Police and rescue teams need to look inside a building before anyone goes in. They want a small guarded quadcopter that one person can carry, with a camera that tilts in flight and two lamps, one shining ahead and one below. It flies through rooms, stairwells and roof spaces, often in the dark, and touches walls and door frames on most flights. It must hold its place with the sticks released, where there is no satellite signal.

The teams own their aircraft and repair them, at a bench or in a vehicle. What gets damaged most must come off with hand tools. Batteries are changed between flights, with gloves on.

The maker is a small unmanned-aircraft firm with its own electronics bench and general workshop. It has regular suppliers for castings, mouldings, sheet metal, machined and printed pieces, laminates, springs, rubber, and motors and radio parts.

| Need | Target or limit |
|---|---|
| Deliveries | 300 a year |
| Size ready to fly, to fit the carrying case | 320 x 245 x 100 mm at most |
| Mass with battery | 750 g at most |
| Flight on one battery, lamps off | 9 min, at a mean 140 W from 15.2 V |
| Camera tilt | 45° up and 45° down |
| Later camera | up to 10 g heavier |
| Light leaving each lamp | 750 lm |
| Push on the edge of a guard, up or down | 50 N without breaking |
| Fall on to a hard floor | 1 m, with one piece at most to replace |
| Surroundings | 0 to 30 °C, dusty, no rain |
| Battery change | 30 s, no tools |
| Exchange of a guard or propeller | 10 min, hand tools |

The designer's answer:

**What the flights ask for**

I plan on 629 g with battery. My piece-by-piece estimate with cables is nearer 670 g, so I size loads at 0.67 kg. Three cases govern:

- Hover: 0.67 x 9.81 / 4 = 1.64 N per rotor.
- Fall: 0.67 x 9.81 x 1 m = 6.6 J. I let one motor take a quarter, 1.6 J.
- Push: 50 N on a guard's rim, far outboard of its fixing.

**1. Propellers that fit the case**

Two rotors stand on each side of a narrow fuselage, at x ±89.5 and y ±50 mm. Each 89 mm propeller has a 93 mm opening, 2 mm clear all round. A 102 mm propeller would cut hover power by about 13%. The same layout would then need 237 mm of guards plus 9.5 mm of nose, 246.5 mm against 245. The nose keeps that lead so that the lens stands ahead of the guards. I stay at 89 mm.

**2. Motors and the energy they need**

Ideal hover power is 1.64 N x 10.5 m/s = 17 W per rotor, 69 W in all. With rotor and motor at 35% together, that means about 200 W. If the rotor alone is 50% efficient, it needs 34 W / 2,094 rad/s = 0.016 N m at 20,000 rpm. The bought 2004 outrunner is rated at 0.025 N m, with a 0.045 N m peak. Full thrust is estimated at twice the weight.

The battery is a four-cell 1,380 mAh pack holding 21 Wh. It gives 9 minutes only at 140 W and run flat. I report that shortfall below. Nine minutes at 200 W takes 200 x 0.15 / 0.8 = 37.5 Wh: about 98 g more pack, or 768 g in all. Hover power rises with mass to the power 1.5, so lifting the larger pack takes a larger one still, and the sum settles near 880 g. Before release the buyer must say whether time, mass or case size gives way. Pack, battery bay and rotors then have to be worked out together; the model still has the 1,380 mAh pack.

**3. Arms that bend before they break**

Base plate and arms are one 3 mm plate. Each arm is a V of two struts 7 mm wide, and the motor leads dive between them. The section modulus is 2 x 7 x 3² / 6 = 21 mm³, on a 53 mm lever from the end of the arm's window.

- Full thrust of 3.3 N gives 8 MPa.
- Glass-epoxy (300 MPa) breaks at about 119 N, having stored 0.56 J.
- Carbon laminate (600 MPa) breaks at about 238 N, having stored 0.8 J.
- Aluminium 7075-T6 yields at about 190 N, then bends. Its plastic moment is about 15 N m, so 1.6 J leaves a set of 6° at most.

I take the aluminium. The arm's first mode is near 200 Hz (38 N/mm under 23 g). Hover is at 333 Hz, so the rotors pass that mode only well below hover speed.

**4. Guards that spring back**

Each side has one flat figure-eight guard, 2.4 mm thick, just above the blade tips. Its rim stands 11 mm outside them. Carrying it on the arm ends would send every knock through an arm, so it is fixed to the fuselage alone, by two M3 screws into standoffs. It is glass-epoxy because aluminium would stay bent beside the blades.

An upward push of 50 N puts 50 x 124 = 6,200 N mm about the guard's inner edge at x 21. The screws lie 8 mm outboard of it, so one may see 775 N. A 5 mm standoff in 6061 has 12.6 mm² at its thread and bears about 3,400 N. Pushed down, the guard levers on the mid shell's printed corbels at x 37: 50 x 108 / 8 + 50 = 725 N, perhaps on one. They still have to be sized for that.

**5. A battery that changes quickly**

The pack lies on top of the plate under a hood. Below the plate it would displace the lower lamp and the position sensor. It slides in from behind over a ramp and drops ahead of a 2 mm heel on to a rubber pad. One strap holds it, and wells beside its tail let fingers in. The power connector sits in the tail piece, which stays on the plate when the hull comes off.

**6. A camera head in a narrow nose**

A 14 mm camera sits in a cradle on two flanged ball bearings. A servo on the same axis would need 17.2 + 21.3 = 38.5 mm side by side before any bearing, and would push the lens off centre. I put it behind and drive through two module 1 gear sectors, 1:1, 22 mm apart.

A torsion spring of 2.5 to 5.4 N mm takes up the backlash. A camera 10 g heavier adds 0.01 x 9.81 x 8 = 0.8 N mm. The servo is rated at 30 N mm.

**7. Light without cooking the hull**

Each lamp is an 8 W LED on a finned 6061 sink. A 25 mm fan draws air in through the camera window, across the video unit and down through the plate, where cross walls lead it through both sets of fins. At an estimated 1.4 l/s, 21 W warms the air by 12 K. Sinks should settle about 40 K above the room, still to be tested. A thermistor turns each lamp down from 75 °C.

**8. Boards and leads**

The flight and speed controllers hang below the plate on silicone grommets, close to the motor leads. An optical-flow and range sensor looks through the hull's floor to hold position. Leads to the fan, radios and servo pass the conducting plate in rubber grommets. Only the lamp supply and one signal link cross to the hull, and both unplug.

**Making, at 300 a year**

- Base plate: routed, tumbled, black anodised.
- Guards: routed from laminate, countersunk in a jig.
- Shells, hull, hood, tail piece, lamp housing, camera mount, cradle and servo gear: PA12 powder prints. The volume does not carry nine moulds, and printing allows hollows and slots that a mould could not release simply. Bearing seats and hubs are reamed in line.
- Standoffs turned, heat sinks milled, spring coiled, pad cut from EPDM sheet, lamp driver an assembled board.
- Bought: motors, propellers, camera, servo, fan, radios, controllers, LEDs, reflectors, battery, connectors, bearings, warning label, inserts and screws.

**Assembly and service**

1. Fit the fan, video unit and both controllers to the plate, then the tail piece, the pad, and the hood with its warning label.
2. Screw on the motors and solder their leads.
3. Add the camera head, antennas, strap and standoffs.
4. Lower the mid shell over the standoffs, slide on the nose, and screw down the guards.
5. Build the lamps, sensor and driver into the hull. Plug in its two leads, raise it, and fix it with six side screws.
6. Test, then fit propellers and battery.

A guard comes off with two screws: it slides 4 mm outward above the blade tips, then lifts.

**Check against the brief**

| Target | Verdict |
|---|---|
| 300 a year | Met: no process here needs a larger lot |
| 320 x 245 x 100 mm | Met: 290 x 220.5 x 90.5 |
| 750 g | Met: 629 planned, about 670 estimated |
| 9 min at 140 W | Missed: about 200 W, and 80% of the pack lasts 5 min |
| Tilt ±45° | Met; the brow crops the view beyond about 20° above the lens axis at full up tilt, and the sill beyond about 30° below it at full down tilt; the window must grow, unless the buyer finds this view enough |
| Camera 10 g heavier | Met in torque, if it keeps the 14 mm body |
| 750 lm | To be tested: the LED gives 1,000 lm before the reflector |
| 50 N on a guard | To be tested: estimated to break near 70 N; it bends 30 mm or more before that and may touch the blades, so it needs more stiffness or clearance |
| 1 m fall | Not shown: the sums break the rear feet or bend an arm, and one fall may do both, two pieces against one; both must be reworked, then tested |
| 0 to 30 °C, dust | To be tested: about 70 °C at the sinks; fan and motors are unsealed |
| Battery in 30 s | To be tested: one strap, one plug, with gloves on |
| Guard or propeller in 10 min | To be tested: two screws or one nut |
| Holds its place | To be tested; the flow sensor needs light, so in the dark the lower lamp must stay on |

Weak spots, still open:

- A bent arm means a new base plate and most of the assembly again. A new motor needs soldering. Separate arms and motor leads with plugs have to be worked out.
- A level 1 m fall will probably break the rear feet, and with them the hull. They are estimated to stand about 0.1 m, and must flex or become one separate piece.
- The guards stop walls, but fingers and cords can reach the blades from above and below. A printed label on top of the hood warns of this, and the handbook must tell the pilot to keep clear of people and cords, and to disarm before anyone reaches for the aircraft. A screen over the blades, and its cost in thrust, is yet to be designed.
- The centre of mass lies about 9 mm forward, so the front rotors carry some 59% of the weight. Mass must move aft when the battery bay is redrawn.
- The main supply has no fuse, since a blown one would drop the aircraft. The plug is the only hard disconnect. I have to ask the buyer whether that will do.

design.py (build123d, millimetres) builds the pieces and their assembly, and ends with product, the parts list, where each made piece names the folder of its shop programs. Its other words: bodies: what moves as one, the first standing still; joins: how the copies of a body hold; joints: a tree, each at 0 in the pose drawn; flexible: thin and springy; couples: gears, screws, belts and cables; springs: their two ends; cables: drawn only; order: each copy with the way it comes from, and how far; show: about six seconds of the product at work; in_place: wound, tied or threaded where it sits; yearly: how many are made in a year; spec: the ratings, loads, sizes and flows of such a product; drives: what moves each axis; tools: tool points with their payload; balances: it walks, flies, swims or balances. Part 1 of 3:

FILE: design.py
"""Guarded FPV quadcopter with a tilting camera and two lamps. The nose points to -y, its left side is +x."""
import math
from functools import cache

from build123d import *

SIDES = (1, -1)
CUT = Mode.SUBTRACT
UP = (Align.CENTER, Align.CENTER, Align.MIN)
DOWN = (Align.CENTER, Align.CENTER, Align.MAX)
PLAY = 0.3                                    # round printed pieces that slip into place
M2_CLEAR, M3_CLEAR, M2_BORE = 2.2, 3.2, 4.4   # clearance holes, and the counterbore of an M2 head
M2_FREE = 2.7                                 # clearance hole where a printed piece sets the pitch
M3_SINK = 6.72                                # ISO 10642 M3 head
INSERT_D, INSERT_L, INSERT_HOLE = 3, 3, 4.2   # M2 heat-set insert, and the depth of its hole

# Rotors
ROTOR_X, ROTOR_Y = 89.5, 50
MOTOR_PCD, MOTOR_CLIP_HOLE = 12, 6            # motor face: 4 x M2 on a 12 circle
BASE_H, BELL_D, BELL_Z, BELL_TOP = 3.3, 23.5, 3.8, 12.5
STATOR_D, STATOR_H, STATOR_Z, TEETH, POLES = 20, 4, 5.2, 12, 14   # 2004 outrunner
TOOTH_W, COIL = 1.6, [(5.5, 2.8), (8.9, 4.2)]   # a coil's radius and width at both ends
AIR_GAP, MAGNET = 0.2, (0.7, 3, 4.6)          # thick, wide, high
MAGNET_Z = STATOR_Z + (STATOR_H - MAGNET[2]) / 2
FLUX_RING_R, FLUX_RING_TOP = STATOR_D / 2 + AIR_GAP + MAGNET[0], 10.2   # the bell's steel skirt: its bore, and its seam with the cap
TUBE_D, TUBE_TOP, SHAFT_D = 7.6, 9.8, 3
MOTOR_BEARING, MOTOR_BEARING_Z = (6, 2.5), (1.2, 7.3)   # MR63
PROP_D, HUB_D, HUB_H, PROP_PITCH, BLADES = 89, 11.5, 6.5, 64, 3
# radius, chord, thickness, height above the hub's underside
BLADE = [(4.4, 6.5, 1.8, 3.3), (9, 9.5, 1.6, 3.8), (15, 13.5, 1.3, 4.3), (22, 15.5, 1.1, 4.4), (30, 14.5, 1, 4.2), (38, 12, 0.8, 3.8), (PROP_D / 2 - 0.2, 8.5, 0.7, 3.4)]
BLADE_STEEPEST = 33
# name, side, end, sense (1: anticlockwise from above), angle of a blade
ROTORS = [("front left", 1, -1, -1, 68), ("rear left", 1, 1, 1, 104), ("rear right", -1, 1, -1, 46), ("front right", -1, -1, 1, 102)]

# Base plate and arms
PLATE_Z, PLATE_T = 39.5, 3
DECK = PLATE_Z + PLATE_T
BODY_W, MID_FRONT, MID_REAR, TAIL_Y, TAIL_W = 33, -59, 52, 72, 27.5   # widths are from the middle plane
TONGUE = [(16, -107), (21.5, -103), (26.5, -80), (28.5, MID_FRONT)]    # under the nose
STRUT_W, STRUT_ANGLE, PAD_R, NUB_R, NUB_W = 7, 25, 9.5, 12, 6
ARM_WINDOW_X = 36.5                           # 2.5 screw diameters outboard of the standoffs
CABLE_X, CABLE_Y, CABLE_HOLE = 21, -47, 8     # passes the plugs, then takes a split grommet 5 x 8 x 11
STRAP_Y, STRAP_W, STRAP_T = 44, 12, 1
# Lightening windows, shut by the lamp's visor, the battery's pad and the tail piece: y, width, length
PLATE_WINDOWS, PLATE_WINDOW_R = [(-97, 26, 12), (5, 20, 40), (60.5, 12, 15)], 4

# Guards
GUARD_Z, RING_IN, RING_OUT = 61.5, 46.5, 55.5
GUARD_T = 2.4
GUARD_ROOT, GUARD_TIP, GUARD_HEEL = 24, -80.5, 36
GUARD_SEAT = (21, 37)                         # it bears on the mid shell 8 to either side of its screws
GUARD_TONGUE, GUARD_STEP, STEP_R = (-46, -30), -7.5, 1.7   # y of the tongue under the collar, and of the step behind it
WAIST_R, ROOT_R, RING_HOLE = 38, 30, 2.5
GUARD_WINDOW_X, GUARD_WINDOW_R = 37, 57
POST_X, POST_YS, POST_D = 29, (-38.5, 34), 5
POST_H, POST_THREAD, POST_CORE, POST_CHAMFER = GUARD_Z - DECK, 7, 2.5, 0.3   # M3 at both ends

# Nose shell
WALL = 2
NOSE_FRONT, NOSE_REAR, COLLAR_W = -115, -38.5, 23.7
# y, floor of the channel, ridge, half width above, top of the shoulder, half width of the cheek, top of the cheek
NOSE = [(-118, 67, 69.2, 18, 58.5, 22, 52.5), (-108, 71, 74.2, 18.8, 62.5, 24.8, 54.2), (-98, 75, 78.6, 19.6, 66, 27, 55.6),
        (-88, 79, 82.5, 20.4, 68.5, 28.8, 57), (-78, 83, 85.8, 21.3, 70.5, 30.3, 58.4), (-68, 87, 88.4, 22.2, 72, 31.3, 60),
        (-58, 89.7, 89.9, 23, 73.5, 32, 61.5), (-48, 90.5, 90.5, 23.4, 73.5, 32.3, 62), (-38, 90.3, 90.3, 23.5, 73.5, 32.3, 62)]
CHANNEL, RIDGE_DROP = (6, 9.5), 10
BROW_Y, HORN_X = -110, 15
CHEEK_PANEL = [(29.4, -79), (31.5, MID_FRONT)]   # the flat, sunk panel under each guard
WINDOW = [(9, 43), (9, 53.5), (14.2, 53.5), (14.2, 63.5), (9, 64.5), (7.5, 68)]
BROW_R, SILL_DEPTH = 0.9, 1
SCREW_WALL = 1.3                              # under the head of a side screw
# Side screws: x of the inner piece's face, y, z
CHEEK_SCREW, CROWN_SCREW = (23.6, -98.5, 48), (20.1, -47, 69.5)
HULL_SCREWS = [(18.3, -84, 33.5), (26.2, -18, 29), (22.8, 57, 31)]
TAB_W, TAB_T, TAB_FOOT = 6.4, (3.4, 4.5, 4.5), 3.4

# Mid shell, hood and battery
COLLAR_EDGE = [(-9.5, GUARD_Z + GUARD_T), (-22.5, 74.5), (-28, 91)]
PILLAR = (39, 48.5, 5.5)
WELL_Y, WELL_END, WELL_FLOOR = 37, 62, 2                             # finger wells beside the battery's tail
HOOD_W, HOOD_TOP, HOOD_R, HOOD_Y, HOOD_WALL = 20, 83.5, 10, (-33, 37.5), 1.6
HOOD_SCREWS = [(s * 22.8, y) for s in SIDES for y in (-26, 30.2)]
LABEL, LABEL_T, LABEL_Y = (18, 36), 0.2, 6                           # printed warning, on the flat of the hood's top
PACK, PACK_Y, PAD_T = (35, 75, 25), 15.5, 2
PAD_SIZE = (32, 70)                                                  # under all of the pack's flat underside
SWELL, HOLD_RIB_X = 2.5, 11                                          # room over a new pack, up to the hood's ribs
HEEL_H, HEEL_ANGLE, HEEL_END = 2, 30, 2                              # stop behind the pack: above the pad, its face, its thin end
PACK_Z = DECK + PAD_T
PACK_TOP, PACK_FRONT, PACK_REAR = PACK_Z + PACK[2], PACK_Y - PACK[1] / 2, PACK_Y + PACK[1] / 2
MOUTH_TOP = PACK_TOP + SWELL + HEEL_H
TAIL_T, TAIL_PIECE_W, TAIL_SCREWS = 2.5, 18, [(s * 11, 58) for s in SIDES]

# Hull: y, half width, underside, chamfer across, chamfer up
HULL = [(-89, 20.5, 12.3, 6.5, 6.5), (-52, 30, 12.3, 6.5, 6.5), (-10, 29.5, 13.3, 5.5, 6), (28, 28, 15, 3.5, 4.5), (60, 26, 17, 3, 4.5), (TAIL_Y, 24, 22, 3, 4.5)]
HULL_WALL, TAIL_WALL, HULL_FRONT = 1.6, 2.5, HULL[0][0]
FRONT_FOOT, REAR_FOOT, REAR_HIP = (0, -85), (24.5, 75), (23.5, 67)
LEG_TIP, LEG_TOP = (3.4, 5), (6.4, 13)        # across and fore and aft
LEAD_NOTCH = (32, 10, 33)                     # y, length, lowest z
HULL_VENT = (18, 41, 17.5, 27)                # y from, y to, z from, z to
BELLY_VENT = (19.6, 22, 2)                    # x, length, width
BAFFLE_T, SHROUD_TOP, FIN_SLOT = 1.2, 30, 2.6   # walls that lead the fan's air through the fins; its ways out under the spot lamp
CABLE_NOTCH = (22.5, 34.2)                    # in the rear one: outer x, lowest z

# Lamps
LAMP_Z, BELLY_Y, BELLY_LIP = 26, -24, 13.4
REFLECTOR_D, SPOT_H, FLOOD_H, LAMP_D, LAMP_FRONT = 21.5, 14.5, 8.5, 25, -106
FLANGE_T, FLANGE_W, RIBS, RIB_T, RIB_TIPS = 3, 21, 10, 1.8, (15.8, 13.3)
LAMP_VENTS = [[(13.2, -3.2), (19.2, -5.1), (19.2, 5.1), (13.2, 3.2)], [(15, 6.1), (19.2, 7.4), (19.2, 10.1), (15, 10.1)]]   # between the ribs, about the lamp's axis
LED_D, LED_T, LED_HOLES = 20, 1.6, 16         # 20 mm metal-core LED disc
FINS, FIN_T, FIN_PITCH, FIN_H, SINK_T, SINK_L = 8, 1.2, 4, 12, 3.5, 24
SINK_W = (FINS - 1) * FIN_PITCH + FIN_T
SINK_STEP = (5.5, 2.5)                        # length and depth, off the fins' tips where the air comes in
SINK_HOLES, SINK_CORNER = [(s * 12, y) for s in SIDES for y in (8, -9.6)], 1.1
LED_SCREWS = [(0, s * LED_HOLES / 2) for s in SIDES]
LED_WIRES, LED_WIRE_HOLE = [(s * 2 * FIN_PITCH, 0) for s in SIDES], 2.2
THERMISTOR = (2.7, 4, 4)                      # at the root of the middle gap, behind the LED
BELLY_SCREWS = [(x, BELLY_Y - y) for x, y in SINK_HOLES]
SPOT_SINK_Y, BELLY_SINK_Z = HULL_FRONT + HULL_WALL, BELLY_LIP + FLOOD_H + LED_T

# Camera head
TILT_Y, TILT_Z, TILT_RANGE = -101.5, 56, 45
CAMERA_W, CAMERA_Y, LENS_D, LENS_Y, CAMERA_SCREW_Y = 14, (-3, 9), 10.5, -8, 6.3   # y from the tilt axis; 14 mm camera with M2 side holes
CRADLE_W, CRADLE_FACE_W, CRADLE_FACE_Y = 8.6, 13.4, -8.5
MODULE, GEAR_TEETH, BACKLASH, GEAR_X = 1, 22, 0.4, (9.4, 12.6)
GEAR_TIP, CRADLE_SWING = MODULE * (GEAR_TEETH / 2 + 0.85), 12.5      # radii
SERVO_Y = TILT_Y + MODULE * GEAR_TEETH
CHEEK_X, PIVOT_BEARING, PIVOT_FLANGE = (13.4, 16.4), (3, 7, 3), (8.1, 0.8)   # flanged bearing F683
PIVOT_X = CHEEK_X[1] + PIVOT_FLANGE[1]                               # outer face of each bearing
SHOULDER_L, PIVOT_THREAD = 6, 3.5                                    # shoulder screw 3 x 6 with M2
PIVOT_HEAD, PIVOT_ROOM = (5, 2), 0.8                                 # its head turns with the camera, so far clear of the nose shell
HUB_R, PIVOT_INSERT_L = 2.8, 4                                       # the cradle's hubs, and the M2 inserts in them
PRESS = 0.04                                                         # interference in machined nylon
SPRING_WIRE, SPRING_R, SPRING_TURNS, SPRING_PITCH = 0.4, 3.4, 6.25, 0.55   # torsion spring on the right hub
SPRING_X, SPRING_LEG, SPRING_WOUND = -12.5, 8.5, 125                 # wound so many degrees with the camera level
SPRING_PEG, SPRING_PEG_AT = (2.4, 2.4, 1.5), 6.5                     # long, wide, thick; its place along each leg
ANTENNA_X, ANTENNA_Y, ANTENNA_Z, ANTENNA_D = 13, -68.5, 53, 4        # upright in the nose, half a wave apart
CLIP_D, CLIP_H, CLIP_MOUTH, CLIP_ROOT = 6.2, 9, 3.4, 4               # the jaws are cut back along their stiff root
CHEEK_R = 5.2                                                        # a key passes it to the camera's screws
MOUNT_T, MOUNT_Y, MOUNT_SCREWS = 1.8, (-107, -59), [(s * 18, -70) for s in SIDES]
SERVO_CASE, SERVO_EAR_X, SERVO_HOLES, HORN_X0 = ((-9, 7), (-4.2, 15.8), (-4.2, 4.2)), (2.5, 3.5), (-6.2, 17.8), 9
SERVO_PILOT = (1.3, 5)                                               # for its tapping screws
SHAFT_END, SHAFT_FLATS = 12.3, (4, 3)                                # servo shaft with two flats

# Boards
STACK_Y, STACK_PITCH, BOARD_T, GROMMET_H, STACK_NUT = 16, 30.5, 1.6, 7, 2.4   # 30.5 mm flight stack
STACK_HOLES = [(a * STACK_PITCH / 2, STACK_Y + b * STACK_PITCH / 2) for a in SIDES for b in SIDES]
FC_Z, FC_SOCKET_X = PLATE_Z - STACK_NUT - GROMMET_H / 2, 7.6
ESC_Z = FC_Z - GROMMET_H
ESC_PAD_X, ESC_PAD_YS, POWER_PAD = 20, (4, 7.5, 11), (7.5, 24.5)     # from the stack's middle
VTX_Y, VTX_PITCH, VTX_SIZE, VTX_LIFT = -43, 20, (30, 30, 7), 3       # video unit and fan share the 20 mm pattern
FAN_W, FAN_H, FAN_HOLE = 25, 10, 22                                  # 25 mm fan, and its way through the base plate
VTX_Z = DECK + FAN_H + VTX_LIFT
VTX_HOLES = [(a * VTX_PITCH / 2, VTX_Y + b * VTX_PITCH / 2) for a in SIDES for b in SIDES]
DRIVER, DRIVER_R, DRIVER_Y, DRIVER_Z = (43, 30), 2, -54.5, 22.5
DRIVER_HOLES = [(a * 18.5, b * 12) for a in SIDES for b in SIDES]
# JST PH sockets: x, y, the way that the row of pins runs, poles
DRIVER_PLUGS = {"supply": (11, 11.2, 180, 2), "spot": (0, -11.2, 0, 4), "belly": (0, 11.2, 180, 4), "link": (-18.3, 0, 90, 6), "flow": (17.3, 0, 90, 4)}
FLOW_Y, FLOW_Z, FLOW_HOLES, FLOW_EYES, FLOW_SOCKET = -56, 18, 22, (-3.5, 4.2), (7.6, 4.3)
XT60, XT60_Z, XT60_HOLES, XT60_PINS = (16, 8.4), 32.5, 25, 7.2       # XT60 panel plug
XT60_TAIL = TAIL_Y - 10.6                                            # end of its solder cups
FUSE_D, FUSE_L, FUSE_AT = 3.2, 11, (6, STACK_Y + 20.5)               # the lamps' fuse in its sleeve
RECEIVER_Y, ROOF, DIPOLE = -17, HOOD_TOP - HOOD_WALL, (34, -14, -5.5)   # the dipole's length, and its y and z from the receiver


# ---------------------------------------------------------------- shapes used by several pieces

def box(x, y, z):
    """A block between two values on each axis."""
    return Solid.make_box(*(abs(b - a) for a, b in (x, y, z)), Plane((min(x), min(y), min(z))))


def rod(start, way, d, length):
    return Solid.make_cylinder(d / 2, length, Plane(start, z_dir=way))


def bore(start, way, d, depth, lead_in=0.3):
    """A blind hole with a chamfered mouth."""
    with BuildPart() as hole:
        with BuildSketch(Plane.XZ):
            Polygon((0, 0), (d / 2 + lead_in, 0), (d / 2, lead_in), (d / 2, depth), (0, depth), align=None)
        revolve(axis=Axis.Z)
    return Plane(start, z_dir=way) * hole.part


def polar(r, angle, centre=(0, 0)):
    return centre[0] + r * math.cos(math.radians(angle)), centre[1] + r * math.sin(math.radians(angle))


def both_halves(points):
    """A symmetric outline from the points of its +x half."""
    return points + [(-x, y) for x, y in points[::-1]]


def corners(sketch, *places):
    """The corners of a sketch that lie nearest to these places."""
    return [min(sketch.vertices(), key=lambda v: math.dist((v.X, v.Y), p)) for p in places]


def front_plane(y):
    """Across the aircraft at y: x to the right, z up, extruding toward the nose."""
    return Plane.XZ.offset(-y)


def side_pad(screw, s):
    """The pad inside a shell that a side screw bears on."""
    x, y, z = screw
    return rod((s * x, y, z), (s, 0, 0), 7, 2.6)


def side_hole(screw, s):
    x, y, z = screw
    return [rod((s * (x - 1), y, z), (s, 0, 0), M2_FREE, 5), rod((s * (x + SCREW_WALL), y, z), (s, 0, 0), M2_BORE, 6)]


def insert_hole(screw, s):
    x, y, z = screw
    return bore((s * x, y, z), (-s, 0, 0), INSERT_D, INSERT_HOLE + 0.8)


def tab(k, s, top):
    """A tab that reaches down through the base plate to hull screw k."""
    x, y, z = HULL_SCREWS[k]
    with BuildPart() as part:
        with BuildSketch(Plane.XY.offset(z - TAB_FOOT)), Locations((s * (x - TAB_T[k] / 2), y)):
            RectangleRounded(TAB_T[k], TAB_W, 1)
        extrude(amount=top - z + TAB_FOOT)
        chamfer(part.edges().group_by(Axis.Z)[0], 0.6)
    return part.part


def socket_pins(name):
    """The pins of a socket on the lamp driver, from the board's middle."""
    x, y, angle, poles = DRIVER_PLUGS[name]
    return [polar(2 * k - poles + 1, angle, (x, y)) for k in range(poles)]


def motor_turn(side, end):
    """The way that a motor's leads leave it: along the slanted strut."""
    return math.degrees(math.atan2(-end * math.sin(math.radians(STRUT_ANGLE)), -side * math.cos(math.radians(STRUT_ANGLE))))


MOTOR_HOLES = [polar(MOTOR_PCD / 2, motor_turn(side, end) + 45 + 90 * k, (side * ROTOR_X, end * ROTOR_Y)) for _, side, end, _, _ in ROTORS for k in range(4)]
POSTS = [(s * POST_X, y) for s in SIDES for y in POST_YS]
RING_HOLES = [polar((RING_IN + RING_OUT) / 2, end * 45, (ROTOR_X, end * ROTOR_Y)) for end in SIDES]
PLATE_SCREWS = HOOD_SCREWS + MOUNT_SCREWS + TAIL_SCREWS
# Holes of the base plate by diameter
PLATE_HOLES = {M2_CLEAR: MOTOR_HOLES + VTX_HOLES, M2_FREE: PLATE_SCREWS, M3_CLEAR: STACK_HOLES + POSTS}


# ---------------------------------------------------------------- base plate and guards

def arm_sketch():
    """The front left arm: a straight and a slanted strut, the motor pad and its bumper nub."""
    hub, slant = (ROTOR_X, -ROTOR_Y), math.radians(STRUT_ANGLE)
    slanted = lambda x, off: (x, -ROTOR_Y + (ROTOR_X - x) * math.tan(slant) + off * STRUT_W / 2 / math.cos(slant))
    crotch = ROTOR_X - (STRUT_W - MID_REAR + ROTOR_Y + STRUT_W / 2 / math.cos(slant)) / math.tan(slant)
    with BuildSketch() as arm:
        Polygon((BODY_W - 6, -MID_REAR), (ROTOR_X, -MID_REAR), slanted(ROTOR_X, 1), slanted(BODY_W - 6, 1), align=None)
        with Locations(hub):
            Circle(PAD_R)
        with Locations(polar(NUB_R / 2, -45, hub)):
            SlotCenterToCenter(NUB_R, NUB_W, rotation=-45)
        fillet(corners(arm, polar(PAD_R, -63, hub), polar(PAD_R, -27, hub)), 3)
        fillet(corners(arm, polar(PAD_R, 192, hub), polar(PAD_R, 133, hub)), 16)
    with BuildSketch() as gap:
        Polygon((ARM_WINDOW_X, STRUT_W - MID_REAR), (crotch, STRUT_W - MID_REAR), slanted(ARM_WINDOW_X, -1), align=None)
        fillet(gap.vertices(), 2)
    return arm.sketch, gap.sketch


@cache
def make_base_plate():
    arm, gap = arm_sketch()
    four = lambda shape: [shape, shape.mirror(Plane.YZ), shape.mirror(Plane.XZ), shape.rotate(Axis.Z, 180)]
    edge = TONGUE + [(BODY_W - 1, MID_FRONT), (BODY_W, -MID_REAR), (BODY_W, MID_REAR), (TAIL_W, MID_REAR + 6), (TAIL_W, TAIL_Y)]
    root_y = ROTOR_Y - (ROTOR_X - BODY_W) * math.tan(math.radians(STRUT_ANGLE)) - STRUT_W / 2
    with BuildPart() as plate:
        with BuildSketch(Plane.XY.offset(PLATE_Z)) as outline:
            Polygon(*both_halves(edge), align=None)
            for shape in four(arm):
                add(shape if shape.face().normal_at().Z > 0 else -shape.face())
            fillet(corners(outline, *both_halves([(BODY_W, -root_y), (BODY_W, root_y)])), 6)
            fillet(corners(outline, *both_halves(TONGUE[:3] + edge[-3:])), 4)
            fillet(corners(outline, *both_halves([TONGUE[3], (BODY_W, -MID_REAR)])), 1.5)
            fillet(corners(outline, *both_halves([(BODY_W - 1, MID_FRONT)])), 1)
            add(four(gap), mode=CUT)
            with GridLocations(2 * ROTOR_X, 2 * ROTOR_Y, 2, 2):
                Circle(MOTOR_CLIP_HOLE / 2, mode=CUT)
            for s in SIDES:   # ways for cables, strap and tabs
                with Locations((s * CABLE_X, CABLE_Y)):
                    Circle(CABLE_HOLE / 2, mode=CUT)
                with Locations((s * (PACK[0] + STRAP_T) / 2, STRAP_Y)):
                    SlotOverall(STRAP_W + 3, 2.6, rotation=90, mode=CUT)
                for (x, y, _), thick in zip(HULL_SCREWS, TAB_T):
                    with Locations((s * (x - thick / 2), y)):
                        RectangleRounded(thick + 2 * PLAY, TAB_W + 2 * PLAY, 1 + PLAY, mode=CUT)
            with Locations((0, VTX_Y)):   # the fan blows down through it
                Circle(FAN_HOLE / 2, mode=CUT)
            for y, width, length in PLATE_WINDOWS:
                with Locations((0, y)):
                    RectangleRounded(width, length, PLATE_WINDOW_R, mode=CUT)
            for d, places in PLATE_HOLES.items():
                with Locations(*places):
                    Circle(d / 2, mode=CUT)
        extrude(amount=PLATE_T, dir=(0, 0, 1))
        with Locations(*[(x, y, DECK) for x, y in STACK_HOLES]):   # flush under the battery's pad
            CounterSinkHole(M3_CLEAR / 2, M3_SINK / 2, PLATE_T, counter_sink_angle=90)
    return plate.part


@cache
def make_guard_left():
    rear = (ROTOR_X, ROTOR_Y)
    reach = math.dist(rear, (GUARD_ROOT, GUARD_HEEL))
    heel_tangent = polar(RING_OUT, math.degrees(math.atan2(GUARD_HEEL - ROTOR_Y, GUARD_ROOT - ROTOR_X) - math.acos(RING_OUT / reach)), rear)
    steps = [GUARD_HEEL, GUARD_STEP, *GUARD_TONGUE[::-1]]
    root = [(x, y) for k, y in enumerate(steps) for x in (GUARD_ROOT, GUARD_SEAT[0])[::(-1) ** k]]
    with BuildSketch() as window:
        with Locations((GUARD_WINDOW_X, 0)):
            Rectangle(40, 2 * ROTOR_Y - 20, align=(Align.MIN, Align.CENTER))
        with Locations((ROTOR_X, -ROTOR_Y), rear):
            Circle(GUARD_WINDOW_R, mode=CUT)
        fillet(window.vertices(), 5)
    with BuildPart() as guard:
        with BuildSketch() as outline:
            Polygon((GUARD_ROOT, GUARD_TIP), (ROTOR_X, GUARD_TIP), rear, heel_tangent, *root, align=None)
            with Locations((ROTOR_X, -ROTOR_Y), rear):
                Circle(RING_OUT)
            fillet(corners(outline, (ROTOR_X + 24, 0)), WAIST_R)
            fillet(corners(outline, (GUARD_ROOT + 19, GUARD_TIP)), ROOT_R)
            fillet(corners(outline, *[(GUARD_ROOT, y) for y in steps]), STEP_R)
            fillet(corners(outline, (GUARD_ROOT, GUARD_TIP), *[(GUARD_SEAT[0], y) for y in steps]), 1)
            with Locations((ROTOR_X, -ROTOR_Y), rear):
                Circle(RING_IN, mode=CUT)
            with Locations(*RING_HOLES):
                Circle(RING_HOLE / 2, mode=CUT)
            add(window.sketch, mode=CUT)
        extrude(amount=GUARD_T)
        with Locations(*[(POST_X, y, GUARD_T) for y in POST_YS]):
            CounterSinkHole(M3_CLEAR / 2, M3_SINK / 2, GUARD_T, counter_sink_angle=90)
    return guard.part


def make_guard_right():
    with BuildPart() as guard:
        add(make_guard_left())
        mirror(about=Plane.YZ, mode=Mode.REPLACE)
    return guard.part


def make_standoff():
    with BuildPart() as post:
        Cylinder(POST_D / 2, POST_H, align=UP)
        chamfer(post.edges().filter_by(GeomType.CIRCLE), POST_CHAMFER)
        Cylinder(POST_CORE / 2, POST_H, align=UP, mode=CUT)
        with Locations((0, 0, 0), (0, 0, POST_H - POST_THREAD)):
            Cylinder(3 / 2, POST_THREAD, align=UP, mode=CUT)
    return post.part


# ---------------------------------------------------------------- printed shells

def nose_section(row, wall=0):
    """Channel, ridge, flank, shoulder and cheek at one place along the nose; with wall, the room inside."""
    y, floor, ridge, width, shoulder, cheek, edge = row
    floor, ridge, width, cheek = floor - 1.1 * wall, ridge - 1.1 * wall, width - wall, cheek - wall
    shoulder, edge, drop = shoulder - 0.6 * wall, edge - 0.6 * wall, RIDGE_DROP - 0.6 * wall
    (a, b), foot, ledge = (x + 0.6 * wall for x in CHANNEL), PLATE_Z - wall, edge + (shoulder - edge) / 4
    half = [[(a, floor), ((a + b) / 2, floor), ((a + b) / 2 - 1, ridge), (b, ridge)],
            [(b, ridge), (b + 0.62 * (width - b), ridge), (width, ridge - 0.4 * drop), (width, ridge - drop)],
            [(width, ridge - drop), (width, shoulder)],
            [(width, shoulder), (width, ledge), (cheek, ledge), (cheek, edge)],
            [(cheek, edge), (cheek, foot)]]
    curves = [[(-a, floor), (a, floor)], *half, [(cheek, foot), (-cheek, foot)], *([(-x, z) for x, z in c[::-1]] for c in half[::-1])]
    return Face(Wire([(Edge.make_line if len(c) == 2 else Edge.make_bezier)(*((x, y, z) for x, z in c)) for c in curves]))


def nose_front(back):
    """All that lies ahead of the nose's hollow face, moved back by so much."""
    with BuildPart() as ahead:
        with BuildSketch(Plane((0, back, PLATE_Z - 5))):
            with BuildLine():
                ThreePointArc((-HORN_X, NOSE_FRONT), (0, BROW_Y), (HORN_X, NOSE_FRONT))
                for s in SIDES:
                    horn = Polyline((s * HORN_X, NOSE_FRONT), (s * 17, NOSE_FRONT), (s * 19, NOSE_FRONT + 2))
                    cheek = ThreePointArc(horn @ 1, (s * 23, -110.5), (s * 26, -105))
                    Polyline(cheek @ 1, (s * 30, -95), (s * 40, -95), (s * 40, -130), (0, -130))
            make_face()
        extrude(amount=60, dir=(0, 0, 1))
    return ahead.part


def tongue_slots():
    """Room for the guards' tongues, in the nose and the collar."""
    spare = STEP_R + PLAY
    return [box((s * HOOD_W, s * GUARD_ROOT), (GUARD_TONGUE[0] - spare, GUARD_TONGUE[1] + spare), (GUARD_Z, GUARD_Z + GUARD_T + PLAY)) for s in SIDES]


@cache
def make_nose():
    over_guards = lambda wall: [box((s * (COLLAR_W - wall), s * 40), (GUARD_TIP - PLAY - wall, 0), (GUARD_Z - PLAY - wall, 100)) for s in SIDES]
    with BuildPart() as pivot_room:   # hollows in both shoulders, round the heads of the pivot screws
        with Locations((0, TILT_Y, TILT_Z)):
            Cylinder(PIVOT_HEAD[0] / 2 + PIVOT_ROOM, 2 * (PIVOT_X + PIVOT_HEAD[1] + PIVOT_ROOM), rotation=(0, 90, 0))
        fillet(pivot_room.edges().filter_by(GeomType.CIRCLE), 1)
    with BuildPart() as room:
        loft([nose_section(row, WALL) for row in NOSE])
        add([nose_front(WALL + 0.5), *over_guards(WALL)], mode=CUT)
        add(box((-40, 40), (-120, TONGUE[0][1] - 0.3), (0, PLATE_Z + WALL)), mode=CUT)   # lip ahead of the base plate
    with BuildPart() as nose:
        loft([nose_section(row) for row in NOSE])
        add(nose_front(0), mode=CUT)
        fillet(nose.edges().filter_by(lambda e: e.center().Y < BROW_Y and e.center().Z > GUARD_Z), BROW_R)
        add([*over_guards(0), room.part, pivot_room.part], mode=CUT)
        add([box((-40, 40), (NOSE_REAR, 0), (0, 100)), box((-40, 40), (MID_FRONT - PLAY, 0), (0, GUARD_Z + PLAY)), *tongue_slots()], mode=CUT)
        sill_x, sill_z = WINDOW[0]
        add(nose_front(SILL_DEPTH) & box((-sill_x, sill_x), (-120, 0), (0, sill_z + 2)), mode=CUT)   # the sill lies back between the cheeks
        with BuildSketch(front_plane(BROW_Y + WALL + 1)) as window:
            Polygon(*both_halves(WINDOW), align=None)
            fillet(window.vertices(), 1.6)
        extrude(amount=12, mode=CUT)
        for s in SIDES:
            with BuildSketch():
                Polygon(*[(s * x, y) for x, y in CHEEK_PANEL + [(40, MID_FRONT), (40, CHEEK_PANEL[0][1])]], align=None)
            extrude(amount=GUARD_Z, dir=(0, 0, 1), mode=CUT)
            for screw in (CHEEK_SCREW, CROWN_SCREW):
                add(side_pad(screw, s))
                add(side_hole(screw, s), mode=CUT)
    return nose.part


def hood_section(grow=0):
    with BuildSketch() as section:
        with Locations((0, DECK - 1)):
            Rectangle(2 * (HOOD_W + grow), HOOD_TOP + grow - DECK + 1, align=(Align.CENTER, Align.MIN))
        fillet(section.vertices().group_by(Axis.Y)[-1], HOOD_R + grow)
    return section.sketch


@cache
def make_mid_shell():
    inner, skin, collar_y = HOOD_W + 0.3, 1.8, NOSE_REAR + PLAY
    with BuildPart() as collar:
        extrude(nose_section((collar_y, *NOSE[-1][1:])), amount=COLLAR_EDGE[0][0] - collar_y, dir=(0, 1, 0))
        add(box((-COLLAR_W, COLLAR_W), (collar_y, 0), (GUARD_Z - 1, 100)), mode=Mode.INTERSECT)
        with BuildSketch(Plane.YZ):
            with BuildLine():
                ThreePointArc(*COLLAR_EDGE)
                Polyline(COLLAR_EDGE[-1], (0, COLLAR_EDGE[-1][1]), (0, COLLAR_EDGE[0][1]), COLLAR_EDGE[0])
            make_face()
        extrude(amount=BODY_W, both=True, mode=CUT)
    with BuildPart() as shell:
        with BuildSketch(Plane.XY.offset(DECK)) as plan:
            Polygon(*both_halves([(BODY_W - 1.3, MID_FRONT), (BODY_W, -MID_REAR), (BODY_W, WELL_Y)]), align=None)
            fillet(corners(plan, *both_halves([(BODY_W, -MID_REAR)])), 30)
        extrude(amount=POST_H)
        with BuildSketch(Plane.XY.offset(DECK)):
            Polygon(*both_halves([(BODY_W - 1.3 - skin, MID_FRONT), (BODY_W - skin, -MID_REAR), (BODY_W - skin, POST_YS[1] - 0.5)]), align=None)
        extrude(amount=POST_H - skin, mode=CUT)
        add(collar.part)
        add(tongue_slots(), mode=CUT)
        extrude(front_plane(TAIL_Y) * hood_section(inner - HOOD_W), amount=TAIL_Y - MID_FRONT + 1, mode=CUT)
        for s in SIDES:
            with Locations(*[(s * POST_X, y, DECK) for y in POST_YS]):   # sleeves round the standoffs
                Cylinder(POST_D / 2 + 1.3, POST_H, align=UP)
            add(box((s * inner, s * (BODY_W - 1)), (POST_YS[0] - 1.5, POST_YS[0] + 1.5), (DECK, GUARD_Z)))   # web under the guard's tongue
            for y in (POST_YS[0], POST_YS[1] - 3):   # corbels under the guard
                with BuildSketch(front_plane(y)):
                    Polygon(*[(s * x, GUARD_Z - drop) for x, drop in ((BODY_W - 1, 0), (GUARD_SEAT[1], 0), (GUARD_SEAT[1], 1), (BODY_W - 1, 5.5))], align=None)
                extrude(amount=6, both=True)
            flare = [(BODY_W - skin, WELL_Y), (BODY_W, WELL_Y), (PILLAR[0], PILLAR[1] - 1), (PILLAR[0] - skin, PILLAR[1])]
            block_x = HULL_SCREWS[2][0] - TAB_T[2]
            floor = [(inner, WELL_Y), *flare[1:3], (PILLAR[0], MID_REAR - 1), (BODY_W - 1, MID_REAR - 1), (TAIL_W - 0.5, MID_REAR + 5), (TAIL_W - 0.5, WELL_END),
                     (block_x, WELL_END), (block_x, MID_REAR), (inner, MID_REAR)]
            for outline, height in ((flare, POST_H), (floor, WELL_FLOOR)):   # the finger well: its wall flares out to the pillar, its floor holds the rear tab
                with BuildSketch(Plane.XY.offset(DECK)):
                    Polygon(*[(s * x, y) for x, y in outline], align=None)
                extrude(amount=height, dir=(0, 0, 1))
            with Locations((s * PILLAR[0], PILLAR[1], DECK)):   # the rear ring of the guard rests on it
                Cylinder(PILLAR[2] / 2, POST_H, align=UP)
            add([bore((s * POST_X, y, DECK), (0, 0, 1), POST_D + 2 * PLAY, POST_H) for y in POST_YS], mode=CUT)
            x, y, z = CROWN_SCREW   # ears inside the nose
            add([box((s * (x - 5), s * x), (y - 3.2, collar_y + 1), (z - 3.2, z + 3.2)), box((s * (x - 5), s * (x + 1)), (collar_y, collar_y + 4), (z - 3.2, z + 3.2))])
            add(insert_hole(CROWN_SCREW, s), mode=CUT)
            x, y, _ = HULL_SCREWS[1]   # rib over the hull's middle tab
            add(box((s * (x - TAB_T[1]), s * (BODY_W - 1)), (y - TAB_W / 2, y + TAB_W / 2), (DECK, DECK + 4)))
            add(box((s * (x - 0.5), s * (BODY_W - 1)), (y - 1, y + 1), (DECK, GUARD_Z - 1)))
            for k in (1, 2):
                add(tab(k, s, DECK + 1))
                add(insert_hole(HULL_SCREWS[k], s), mode=CUT)
    return shell.part


def hood_form(wall):
    with BuildPart() as form:
        add(box((wall - HOOD_W, HOOD_W - wall), (HOOD_Y[0] - wall, HOOD_Y[1] - wall), (DECK - wall, HOOD_TOP - wall)))
        fillet([e for e in form.edges() if e.center().Z > DECK and e.center().Y > HOOD_Y[0] + 1], HOOD_R - wall)
    return form.part


@cache
def make_hood():
    with BuildPart() as hood:
        add(hood_form(0))
        add(hood_form(HOOD_WALL), mode=CUT)
        with BuildSketch(front_plane(HOOD_Y[1] + 1)), Locations((0, MOUTH_TOP)):   # mouth for the battery
            RectangleRounded(PACK[0] + 1.4, 2 * PACK[2], 3, align=(Align.CENTER, Align.MAX))
        extrude(amount=HOOD_R + 2, mode=CUT)
        add(box((-HOOD_W, HOOD_W), (HOOD_Y[1] - HOOD_R + 3.5, HOOD_Y[1]), (DECK, MOUTH_TOP)), mode=CUT)   # blunt ends of the side walls
        wall_y, rib_z = PACK_FRONT - HOOD_WALL, PACK_TOP + SWELL
        add(box((1 - HOOD_W, HOOD_W - 1), (wall_y, PACK_FRONT), (DECK, rib_z)))   # stops the battery and shields it from the video unit; air passes over it
        for s in SIDES:   # ribs over the battery's nose, ramped to lead it in
            with BuildSketch(Plane.YZ.offset(s * HOLD_RIB_X)):
                Polygon((wall_y, rib_z), (PACK_FRONT + 12, rib_z), (PACK_FRONT + 45, ROOF + 0.5), (wall_y, ROOF + 0.5), align=None)
            extrude(amount=HOOD_WALL / 2, both=True)
        for x, y in HOOD_SCREWS:
            with BuildSketch(Plane.XY.offset(DECK)):
                with Locations((x, y)):
                    Circle(3)
                with Locations(((x + math.copysign(HOOD_W - 1, x)) / 2, y)):
                    Rectangle(abs(x) - HOOD_W + 1, 6)
            extrude(amount=5.5)
            add(bore((x, y, DECK), (0, 0, 1), INSERT_D, INSERT_HOLE), mode=CUT)
    return hood.part


@cache
def make_tail_piece():
    """Hooked round the base plate's tail: the power inlet below."""
    toe_y, toe_z, top = PACK_Y + PAD_SIZE[1] / 2 + PLAY, PACK_Z - PLAY, PACK_Z + HEEL_H
    crest_y, back, foot = toe_y + (top - toe_z) / math.tan(math.radians(HEEL_ANGLE)), TAIL_Y + TAIL_T, XT60_Z - XT60[1] / 2 - 2
    with BuildPart() as tail:
        with BuildSketch(Plane.YZ) as heel:
            Polygon((toe_y, DECK), (TAIL_Y, DECK), (TAIL_Y, PLATE_Z), (back, PLATE_Z), (back, DECK + HEEL_END), (WELL_END, top), (crest_y, top), (toe_y, toe_z), align=None)
            fillet(corners(heel, (back, DECK + HEEL_END), (crest_y, top)), 2)
        extrude(amount=PAD_SIZE[0] / 2, both=True)
        add(box((-TAIL_PIECE_W, TAIL_PIECE_W), (TAIL_Y, back), (foot, DECK)))
        for s in SIDES:   # gussets that reach under the plate
            with BuildSketch(Plane.YZ.offset(s * TAIL_PIECE_W)):
                Polygon((TAIL_Y, foot), (TAIL_Y, PLATE_Z - PLAY), (WELL_END + 1, PLATE_Z - PLAY), (WELL_END, PLATE_Z - 1), (WELL_END, PLATE_Z - 2), align=None)
            extrude(amount=1.6, dir=(-s, 0, 0))
        with BuildSketch(front_plane(back)), Locations((0, XT60_Z)):   # XT60 panel cut-out
            add(xt60_shape(-PLAY))
            with GridLocations(XT60_HOLES, 0, 2, 1):
                Circle(3.1 / 2)
        extrude(amount=TAIL_T, mode=CUT)
        add([bore((x, y, DECK), (0, 0, 1), INSERT_D, top - DECK) for x, y in TAIL_SCREWS], mode=CUT)
    return tail.part


def hull_section(row, wall=0):
    y, width, floor, across, up = row
    points = both_halves([(width - across - 0.55 * wall, floor + wall), (width - wall, floor + up + 0.3 * wall), (width - wall, PLATE_Z + wall)])
    return Face(Wire.make_polygon([(x, y, z) for x, z in points]))

@cache
def make_hull():
    with BuildPart() as room:
        loft([hull_section(row, HULL_WALL) for row in HULL], ruled=True)
        add(box((-40, 40), (SPOT_SINK_Y, TAIL_Y - TAIL_WALL), (0, 50)), mode=Mode.INTERSECT)
    with BuildPart() as half_wall:
        loft([hull_section(row, HULL_WALL / 2) for row in HULL], ruled=True)
    with BuildPart() as foot:
        with BuildSketch(), Locations(FRONT_FOOT):
            RectangleRounded(4.4, 3.8, 1.4)
        with BuildSketch(Plane.XY.offset(13)), Locations((0, FRONT_FOOT[1] + 2.2)):
            RectangleRounded(9, 8.5, 2)
        loft()
        chamfer(foot.edges().group_by(Axis.Z)[0], 0.5)
    with BuildPart() as leg:
        with BuildSketch(), Locations(REAR_FOOT):
            RectangleRounded(*LEG_TIP, 1.4)
        with BuildSketch(Plane.XY.offset(PLATE_Z)), Locations(REAR_HIP):
            RectangleRounded(*LEG_TOP, 2)
        loft()
    with BuildPart() as hull:
        loft([hull_section(row) for row in HULL], ruled=True)
        add(room.part, mode=CUT)
        add([foot.part, leg.part, leg.part.mirror(Plane.YZ)])
        for s in SIDES:   # notches for the motors' leads, in the side walls only
            with BuildSketch(Plane.YZ.offset(s * 24)):
                with Locations(*[(end * LEAD_NOTCH[0], LEAD_NOTCH[2]) for end in SIDES]):
                    RectangleRounded(LEAD_NOTCH[1], 14, 3, align=(Align.CENTER, Align.MIN))
                if s < 0:
                    with Locations((STACK_Y, FC_Z - 2)):   # way for a USB-C plug of 12.4 x 6.5
                        RectangleRounded(14, 14, 2, align=(Align.CENTER, Align.MIN))
            extrude(amount=s * 8, mode=CUT)
        # Front wall: seat of the spot lamp, and vents beside it
        duct = SINK_W / 2 + PLAY
        with BuildSketch(front_plane(SPOT_SINK_Y + 0.1)), Locations((0, LAMP_Z)):
            add(lamp_vents(duct, HULL[0][1] - HULL_WALL - PLAY))
            Circle(LED_D / 2 + 0.5)
            with Locations(*SINK_HOLES):
                Circle(M2_FREE / 2)
        extrude(amount=HULL_WALL + 1, mode=CUT)
        # The fan fills the room between two cross walls. Its air leaves over the front one, down the spot lamp's fins and through the floor,
        # and through the rear one, along the belly lamp's fins and past the boards to the vents
        fin_tips = SPOT_SINK_Y + SINK_T + FIN_H
        for y, sill in ((fin_tips + PLAY, SHROUD_TOP), (BELLY_Y - SINK_L / 2 - PLAY - BAFFLE_T, BELLY_SINK_Z + SINK_T)):
            with BuildPart(mode=Mode.PRIVATE) as baffle:
                add(box((-40, 40), (y, y + BAFFLE_T), (0, PLATE_Z - PLAY)) & half_wall.part)
                add(box((-duct, duct), (y, y + BAFFLE_T), (sill, PLATE_Z)), mode=CUT)
                if sill != SHROUD_TOP:   # open to the rim, so that the leads lift out
                    add(box((-CABLE_NOTCH[0], CABLE_NOTCH[0]), (y, y + BAFFLE_T), (CABLE_NOTCH[1], PLATE_Z)), mode=CUT)
            add(baffle.part)
        with BuildSketch(Plane.XY.offset(10)):
            for k in range(1 - FINS // 2, FINS // 2):
                with Locations((k * FIN_PITCH, fin_tips)):   # the middle three end behind the foot
                    RectangleRounded(FIN_SLOT, FIN_H if abs(k) > 1 else FIN_H / 2, 0.5, align=(Align.CENTER, Align.MAX))
        extrude(amount=4.5, mode=CUT)
        # Belly lamp: tube with a lip, and four pillars under its heat sink
        with Locations((0, BELLY_Y, BELLY_LIP - PLAY - 1.2)):
            Cylinder(LAMP_D / 2, FLOOD_H - 1 + PLAY, align=UP)
            Cylinder(REFLECTOR_D / 2 - 0.7, 3, align=UP, mode=CUT)
        with Locations(*[(x, y, BELLY_LIP + 0.2) for x, y in BELLY_SCREWS]):
            Cylinder(3.4, BELLY_SINK_Z - BELLY_LIP - 0.2, align=UP)
        for x, y in BELLY_SCREWS:
            add([rod((x, y, 0), (0, 0, 1), M2_BORE, BELLY_SINK_Z - HULL_WALL - FLANGE_T), rod((x, y, 0), (0, 0, 1), M2_FREE, 30)], mode=CUT)
        with BuildSketch(Plane.XY.offset(10)), Locations(*[(s * BELLY_VENT[0], BELLY_Y) for s in SIDES]), GridLocations(3.4, 0, 2, 1):   # ways out for the air
            SlotOverall(BELLY_VENT[1], BELLY_VENT[2], rotation=90)
        extrude(amount=6, mode=CUT)
        add(rod((0, BELLY_Y, BELLY_LIP - PLAY), (0, 0, 1), REFLECTOR_D + 2 * PLAY, 12), mode=CUT)
        add(bore((0, BELLY_Y, BELLY_LIP + FLOOD_H - 2.2), (0, 0, -1), REFLECTOR_D + 2 * PLAY, 1), mode=CUT)
        # Bosses of the lamp driver and the flow module, and the module's two windows
        bosses = [(x, DRIVER_Y + y, DRIVER_Z) for x, y in DRIVER_HOLES] + [(s * FLOW_HOLES / 2, FLOW_Y, FLOW_Z) for s in SIDES]
        for x, y, z in bosses:
            add(rod((x, y, z), (0, 0, -1), 5.6, z) & half_wall.part)
            add(bore((x, y, z), (0, 0, -1), INSERT_D, INSERT_HOLE), mode=CUT)
        with BuildSketch(Plane.XY.offset(10)):
            with Locations((FLOW_EYES[0], FLOW_Y)):
                Circle(3.8)
            with Locations((FLOW_EYES[1], FLOW_Y)):
                RectangleRounded(5, 7.5, 1)
        extrude(amount=5, mode=CUT)
        for s in SIDES:
            for screw in HULL_SCREWS:
                add(side_pad(screw, s))
                add(side_hole(screw, s), mode=CUT)
        with BuildSketch(Plane.YZ), Locations((HULL_VENT[0], HULL_VENT[2])):   # vents beside the boards, down into the chamfers
            RectangleRounded(HULL_VENT[1] - HULL_VENT[0], HULL_VENT[3] - HULL_VENT[2], 1, align=(Align.MIN, Align.MIN))
        extrude(amount=BODY_W, both=True, mode=CUT)
        for places, room_r, depth in ((POSTS, 3.3, 2), (MOUNT_SCREWS, 2.3, 2.4)):   # room for screw heads
            with Locations(*[(x, y, PLATE_Z) for x, y in places]):
                Cylinder(room_r, depth, align=DOWN, mode=CUT)
        notch, low = TAIL_PIECE_W + PLAY, XT60_Z - XT60[1] / 2 - 2 - PLAY
        with BuildSketch(front_plane(TAIL_Y + 1)):   # open to the rim, with a lead-in: the hull comes off and the tail piece stays
            Polygon(*both_halves([(notch, low), (notch, PLATE_Z - 1), (notch + 1, PLATE_Z)]), align=None)
        extrude(amount=TAIL_WALL + 1.1, mode=CUT)
    return hull.part


def lamp_vents(inner=0, outer=FLANGE_W):
    """Vents on both sides of the lamp, about its axis, between two distances from the middle plane."""
    with BuildSketch() as vents:
        for outline in LAMP_VENTS:
            Polygon(*outline, align=None)
        with Locations((inner, 0)):
            Rectangle(outer - inner, LAMP_D, align=(Align.MIN, Align.CENTER), mode=Mode.INTERSECT)
        fillet(vents.vertices(), 0.6)
        mirror(about=Plane.YZ)
    return vents.sketch


@cache
def make_lamp_housing():
    """About the lamp's axis, z forward from the hull's front wall."""
    top, floor, length = PLATE_Z - LAMP_Z, HULL[0][2] - LAMP_Z, HULL_FRONT - LAMP_FRONT
    with BuildPart() as housing:
        with BuildSketch() as flange:
            Polygon(*both_halves([(FLANGE_W - 7, floor), (FLANGE_W, floor + 7), (FLANGE_W, top)]), align=None)
            fillet(flange.vertices().sort_by(Axis.Y)[:4], 2)
        extrude(amount=FLANGE_T)
        chamfer(housing.edges().group_by(Axis.Z)[-1].filter_by(lambda e: e.center().Y < top - 1), 0.6)
        Cylinder(LAMP_D / 2, length, align=UP)
        for k in range(RIBS):   # long and short ribs in turn; their tips are the lobes of the bezel
            angle, tip = 90 + k * 360 / RIBS, RIB_TIPS[k % 2]
            sine, cosine = math.sin(math.radians(angle)), math.cos(math.radians(angle))
            if sine > 0.5:
                continue
            root = min(FLANGE_W - 1.2, (-floor - 0.6) / abs(sine))
            with BuildSketch(Plane((0, 0, 0), x_dir=(cosine, sine, 0), z_dir=(sine, -cosine, 0))):
                Polygon((11.5, 1), (root, 1), (root, FLANGE_T), (tip, length), (tip - 0.6, length + 2), (11.5, length + 2), align=None)
            extrude(amount=RIB_T / 2, both=True)
        with BuildSketch(Plane.XZ.offset(-top)) as visor:   # closes the underside of the nose
            Polygon(*both_halves([(FLANGE_W - 1, 1), (FLANGE_W - 1, length + 4), (HORN_X + 1, length + 7), (8, length + 3)]), align=None)
            fillet(visor.vertices().sort_by(Axis.Y)[2:], 2.5)
        extrude(amount=3.2)
        with BuildSketch(Plane.XY.offset(length - 4)):   # brow between the tube and the visor
            Polygon((-LAMP_D / 2, 2), (LAMP_D / 2, 2), (LAMP_D / 2 + 0.5, top - 1), (-LAMP_D / 2 - 0.5, top - 1), align=None)
        extrude(amount=6)
        Cylinder(REFLECTOR_D / 2 + PLAY, SPOT_H + PLAY, align=UP, mode=CUT)
        with Locations((0, 0, SPOT_H + PLAY)):
            Cone(REFLECTOR_D / 2 - 0.5, REFLECTOR_D / 2 + 1, 8, align=UP, mode=CUT)
        Cone(REFLECTOR_D / 2 + 0.7, REFLECTOR_D / 2 + PLAY, 0.5, align=UP, mode=CUT)
        with Locations(*SINK_HOLES):
            Cylinder(M2_FREE / 2, FLANGE_T, align=UP, mode=CUT)
        with Locations(*[(x, y, FLANGE_T) for x, y in SINK_HOLES]):
            Cylinder(M2_BORE / 2, length + 8, align=UP, mode=CUT)
        extrude(lamp_vents(), amount=FLANGE_T, dir=(0, 0, 1), mode=CUT)
    return housing.part


@cache
def make_heat_sink():
    """The LED lies on z = 0; the fins point down."""
    with BuildPart() as sink:
        Box(SINK_W, SINK_L, SINK_T, align=DOWN)
        with BuildSketch(Plane.XY.offset(-SINK_T)), GridLocations(FIN_PITCH, 0, FINS, 1):
            Rectangle(FIN_T, SINK_L)
        extrude(amount=-FIN_H)
        chamfer(sink.edges().filter_by(Axis.Z).group_by(SortBy.LENGTH)[-1], SINK_CORNER)
        with Locations((0, SINK_L / 2, -SINK_T - FIN_H)):
            Box(SINK_W, *SINK_STEP, align=(Align.CENTER, Align.MAX, Align.MIN), mode=CUT)
        with Locations(*SINK_HOLES, *LED_SCREWS):
            Hole(2 / 2, SINK_T)
        with Locations(*LED_WIRES):
            Hole(LED_WIRE_HOLE / 2, SINK_T)
    return sink.part


def make_battery_pad():
    with BuildPart() as pad:
        with BuildSketch():
            RectangleRounded(*PAD_SIZE, 3)
        extrude(amount=PAD_T)
    return pad.part


# ---------------------------------------------------------------- camera head

def sector(teeth, facing):
    """A sector of an involute spur gear, 20 degree pressure angle, with its middle toward that angle."""
    pitch, pressure = MODULE * GEAR_TEETH / 2, math.radians(20)
    base, tip, root, step = pitch * math.cos(pressure), GEAR_TIP, pitch - 1.35 * MODULE, 360 / GEAR_TEETH
    involute = lambda r: math.tan(math.acos(base / r)) - math.acos(base / r)
    half = lambda r: math.degrees((math.pi * MODULE - BACKLASH) / 4 / pitch + involute(pitch) - involute(max(r, base)))
    middles = [facing + step * (k - (teeth - 1) / 2) for k in range(teeth)]
    radii = (base, (base + pitch) / 2, pitch, (pitch + tip) / 2, tip)
    with BuildSketch() as gear:
        with BuildLine():
            for k, middle in enumerate(middles):
                for s in SIDES:
                    Spline(*[polar(r, middle + s * half(r)) for r in radii])
                    Line(polar(root, middle + s * half(root)), polar(base, middle + s * half(base)))
                Line(polar(tip, middle - half(tip)), polar(tip, middle + half(tip)))
                if k:
                    Line(polar(root, middles[k - 1] + half(root)), polar(root, middle - half(root)))
            Polyline(polar(root, middles[0] - half(root)), (0, 0), polar(root, middles[-1] + half(root)))
        make_face()
    return gear.sketch


@cache
def make_cradle():
    """About the tilt axis."""
    pocket = CAMERA_W / 2 + PLAY / 2
    with BuildPart() as cradle:
        with BuildSketch(front_plane(CAMERA_Y[1] - 0.5)):
            RectangleRounded(2 * CRADLE_W, 2 * CRADLE_W, 1.5)
        extrude(amount=CAMERA_Y[1] - CAMERA_Y[0] + 1)
        chamfer(cradle.edges().group_by(Axis.Y)[0], 1)
        with BuildSketch(front_plane(CAMERA_Y[0] - 1)):
            Circle(CRADLE_FACE_W / 2)
        extrude(amount=CAMERA_Y[0] - 1 - CRADLE_FACE_Y)
        with BuildSketch(front_plane(CRADLE_FACE_Y + 1.6)) as apron:   # two slotted legs under the lens
            Rectangle(CRADLE_FACE_W, 10, align=(Align.CENTER, Align.MAX))
            with Locations((0, -10)):
                Rectangle(6.6, 3.2, mode=CUT)
            fillet(apron.vertices().filter_by(lambda v: v.Y < -1), 0.6)
            with Locations((-5, -7.1), (5, -7.1)):
                RectangleRounded(1.4, 2.6, 0.4, mode=CUT)
        extrude(amount=1.6)
        add(rod((-CRADLE_W, 0, 0), (1, 0, 0), 2 * CRADLE_SWING, 2 * CRADLE_W), mode=Mode.INTERSECT)
        add(rod((-GEAR_X[1], 0, 0), (1, 0, 0), 2 * HUB_R, 2 * GEAR_X[1]))   # hubs
        with Locations((0.5 - CRADLE_W, SPRING_PEG_AT, SPRING_R + SPRING_WIRE / 2)):   # peg over the spring's rear leg
            Box(SPRING_PEG[0] + 0.5, *SPRING_PEG[1:], align=(Align.MAX, Align.CENTER, Align.MIN))
        extrude(Plane.YZ.offset(GEAR_X[0]) * sector(9, 0), amount=GEAR_X[1] - GEAR_X[0], dir=(1, 0, 0))
        add(box((-pocket, pocket), (CAMERA_Y[0] - PLAY, 12), (-pocket, pocket)), mode=CUT)
        add(rod((0, 0, 0), (0, -1, 0), LENS_D + 2 * PLAY, 12), mode=CUT)
        for s in SIDES:
            add(rod((0, 0, 0), (s, 0, 0), PIVOT_BEARING[0], GEAR_X[1]), mode=CUT)   # reamed in line: holds the insert and pilots the screw's shoulder
            add([rod((0, CAMERA_SCREW_Y, 0), (s, 0, 0), M2_CLEAR, 10), rod((s * CRADLE_W, CAMERA_SCREW_Y, 0), (s, 0, 0), M2_BORE - 0.2, 6)], mode=CUT)
    return cradle.part


def servo_shaft(play):
    with BuildSketch() as shaft:
        Circle(SHAFT_FLATS[0] / 2 + play)
        Rectangle(6, SHAFT_FLATS[1] + 2 * play, mode=Mode.INTERSECT)
    return shaft.sketch


def make_servo_gear():
    """About the servo's shaft. Epoxy fills the play on the shaft's flats."""
    with BuildPart() as gear:
        extrude(Plane.YZ.offset(GEAR_X[0]) * sector(8, 180), amount=GEAR_X[1] - GEAR_X[0], dir=(1, 0, 0))
        add(rod((GEAR_X[0], 0, 0), (1, 0, 0), 7, SHAFT_END + SCREW_WALL - GEAR_X[0]))
        extrude(Plane.YZ.offset(GEAR_X[0]) * servo_shaft(PLAY / 2), amount=SHAFT_END - GEAR_X[0], mode=CUT)
        add(rod((0, 0, 0), (1, 0, 0), M2_CLEAR, 20), mode=CUT)
    return gear.part


def spring_tips():
    """The ends of the spring's legs, about the tilt axis: on the mount's peg, on the cradle's."""
    return (SPRING_X, -SPRING_R, -SPRING_LEG), (SPRING_X + SPRING_TURNS * SPRING_PITCH, SPRING_LEG, SPRING_R)


def make_tilt_spring():
    """About the tilt axis. Its 2.5 to 5.4 N mm keep the teeth on one flank over the whole range."""
    fixed, moving = spring_tips()
    with BuildPart() as spring:
        with BuildLine() as wire:
            coil = Edge.make_helix(SPRING_PITCH, SPRING_TURNS * SPRING_PITCH, SPRING_R, lefthand=True)
            coil = Plane((SPRING_X, 0, 0), x_dir=(0, -1, 0), z_dir=(1, 0, 0)) * coil
            add(coil)
        with BuildSketch(Plane(coil @ 0, z_dir=coil % 0)):
            Circle(SPRING_WIRE / 2)
        sweep(is_frenet=True)
        for end, way in ((0, -1), (1, 1)):
            add(rod(coil @ end, (coil % end) * way, SPRING_WIRE, SPRING_LEG))
    return spring.part


@cache
def make_camera_mount():
    ear_x, ear_y, ear_z = CHEEK_SCREW
    with BuildPart() as mount:
        with BuildSketch(Plane.XY.offset(DECK)) as base:
            Polygon(*both_halves([(CHEEK_X[1], MOUNT_Y[0]), (21, ear_y - 3), (21, MOUNT_Y[1] - 6), (12, MOUNT_Y[1])]), align=None)
            with Locations((0, TILT_Y)):   # room for the cradle's swing
                RectangleRounded(2 * CHEEK_X[0], 20, 1, mode=CUT)
            with Locations((0, SERVO_Y + 6)):
                RectangleRounded(16, 16, 3, mode=CUT)
        extrude(amount=MOUNT_T)
        add(rod((GEAR_X[0] - 0.6, SERVO_Y, TILT_Z), (1, 0, 0), 2 * GEAR_TIP + 1.2, GEAR_X[1] - GEAR_X[0] + 1.2), mode=CUT)   # hollow under the servo's gear
        for s in SIDES:
            with BuildSketch(Plane.YZ.offset(s * CHEEK_X[0])):
                with Locations((TILT_Y, TILT_Z)):
                    Circle(CHEEK_R)
                Polygon((MOUNT_Y[0] + 0.5, DECK), (TILT_Y + 10, DECK), (TILT_Y + CHEEK_R, TILT_Z), (TILT_Y - CHEEK_R, TILT_Z), align=None)
            extrude(amount=s * (CHEEK_X[1] - CHEEK_X[0]))
            add(bore((s * CHEEK_X[1], TILT_Y, TILT_Z), (-s, 0, 0), PIVOT_BEARING[1] - PRESS, CHEEK_X[1] - CHEEK_X[0], 0.2), mode=CUT)   # reamed in line
            with Locations((s * ANTENNA_X, ANTENNA_Y, DECK)):   # clip, open to the rear: the antenna snaps in with its lead on
                Cylinder(CLIP_D / 2, ANTENNA_Z + CLIP_H - DECK, align=UP)
            with BuildSketch(Plane((s * ANTENNA_X, ANTENNA_Y, ANTENNA_Z))):
                Circle(ANTENNA_D / 2)
                Polygon(*both_halves([(CLIP_MOUTH / 2, 0), (CLIP_MOUTH / 2, 1.6), (CLIP_MOUTH / 2 + 0.8, CLIP_D / 2)]), align=None)
            extrude(amount=CLIP_H, dir=(0, 0, 1), mode=CUT)
            with Locations((s * ANTENNA_X, ANTENNA_Y - 0.9, ANTENNA_Z)):
                Box(1.8, CLIP_D, 5, align=(Align.CENTER, Align.MIN, Align.MAX), mode=CUT)
            add(rod((s * ANTENNA_X, ANTENNA_Y, ANTENNA_Z), (0, 0, 1), ANTENNA_D + 2 * PLAY, CLIP_ROOT), mode=CUT)
            with BuildSketch(Plane.YZ.offset(s * ANTENNA_X)), Locations((ANTENNA_Y, ANTENNA_Z)):   # its root is a half shell; a ramp leads the antenna's foot in
                Polygon((0, 0), (CLIP_D, -2), (CLIP_D, CLIP_ROOT), (0, CLIP_ROOT), align=None)
            extrude(amount=CLIP_D / 2 + PLAY, both=True, mode=CUT)
            add(box((s * (CHEEK_X[1] - 1), s * ear_x), (ear_y - 2.8, ear_y + 3.2), (DECK, ear_z + 2.8)))
            add(insert_hole(CHEEK_SCREW, s), mode=CUT)
            add(tab(0, s, DECK + 1))
            add(insert_hole(HULL_SCREWS[0], s), mode=CUT)
        with Locations((-CHEEK_X[0] - 0.5, TILT_Y - SPRING_R - SPRING_WIRE / 2, TILT_Z - SPRING_PEG_AT)):   # peg ahead of the spring's lower leg
            Box(SPRING_PEG[0] + 0.5, SPRING_PEG[2], SPRING_PEG[1], align=(Align.MIN, Align.MAX, Align.CENTER))
        for y, outward in zip(SERVO_HOLES, (-1, 1)):
            add(box((SERVO_EAR_X[0] - 6, SERVO_EAR_X[0]), (SERVO_Y + y - outward * 1.8, SERVO_Y + y + outward * 2.4), (DECK, TILT_Z + 3)))
            add(rod((SERVO_EAR_X[0], SERVO_Y + y, TILT_Z), (-1, 0, 0), *SERVO_PILOT), mode=CUT)
        with Locations(*[(x, y, DECK) for x, y in MOUNT_SCREWS]):
            Cylinder(2.9, 5.5, align=UP)
        add([bore((x, y, DECK), (0, 0, 1), INSERT_D, INSERT_HOLE) for x, y in MOUNT_SCREWS], mode=CUT)
    return mount.part


def make_lamp_driver():
    with BuildPart() as board:
        with BuildSketch():
            RectangleRounded(*DRIVER, DRIVER_R)
            with Locations(*DRIVER_HOLES):
                Circle(M2_FREE / 2, mode=CUT)
        extrude(amount=BOARD_T)
    return board.part
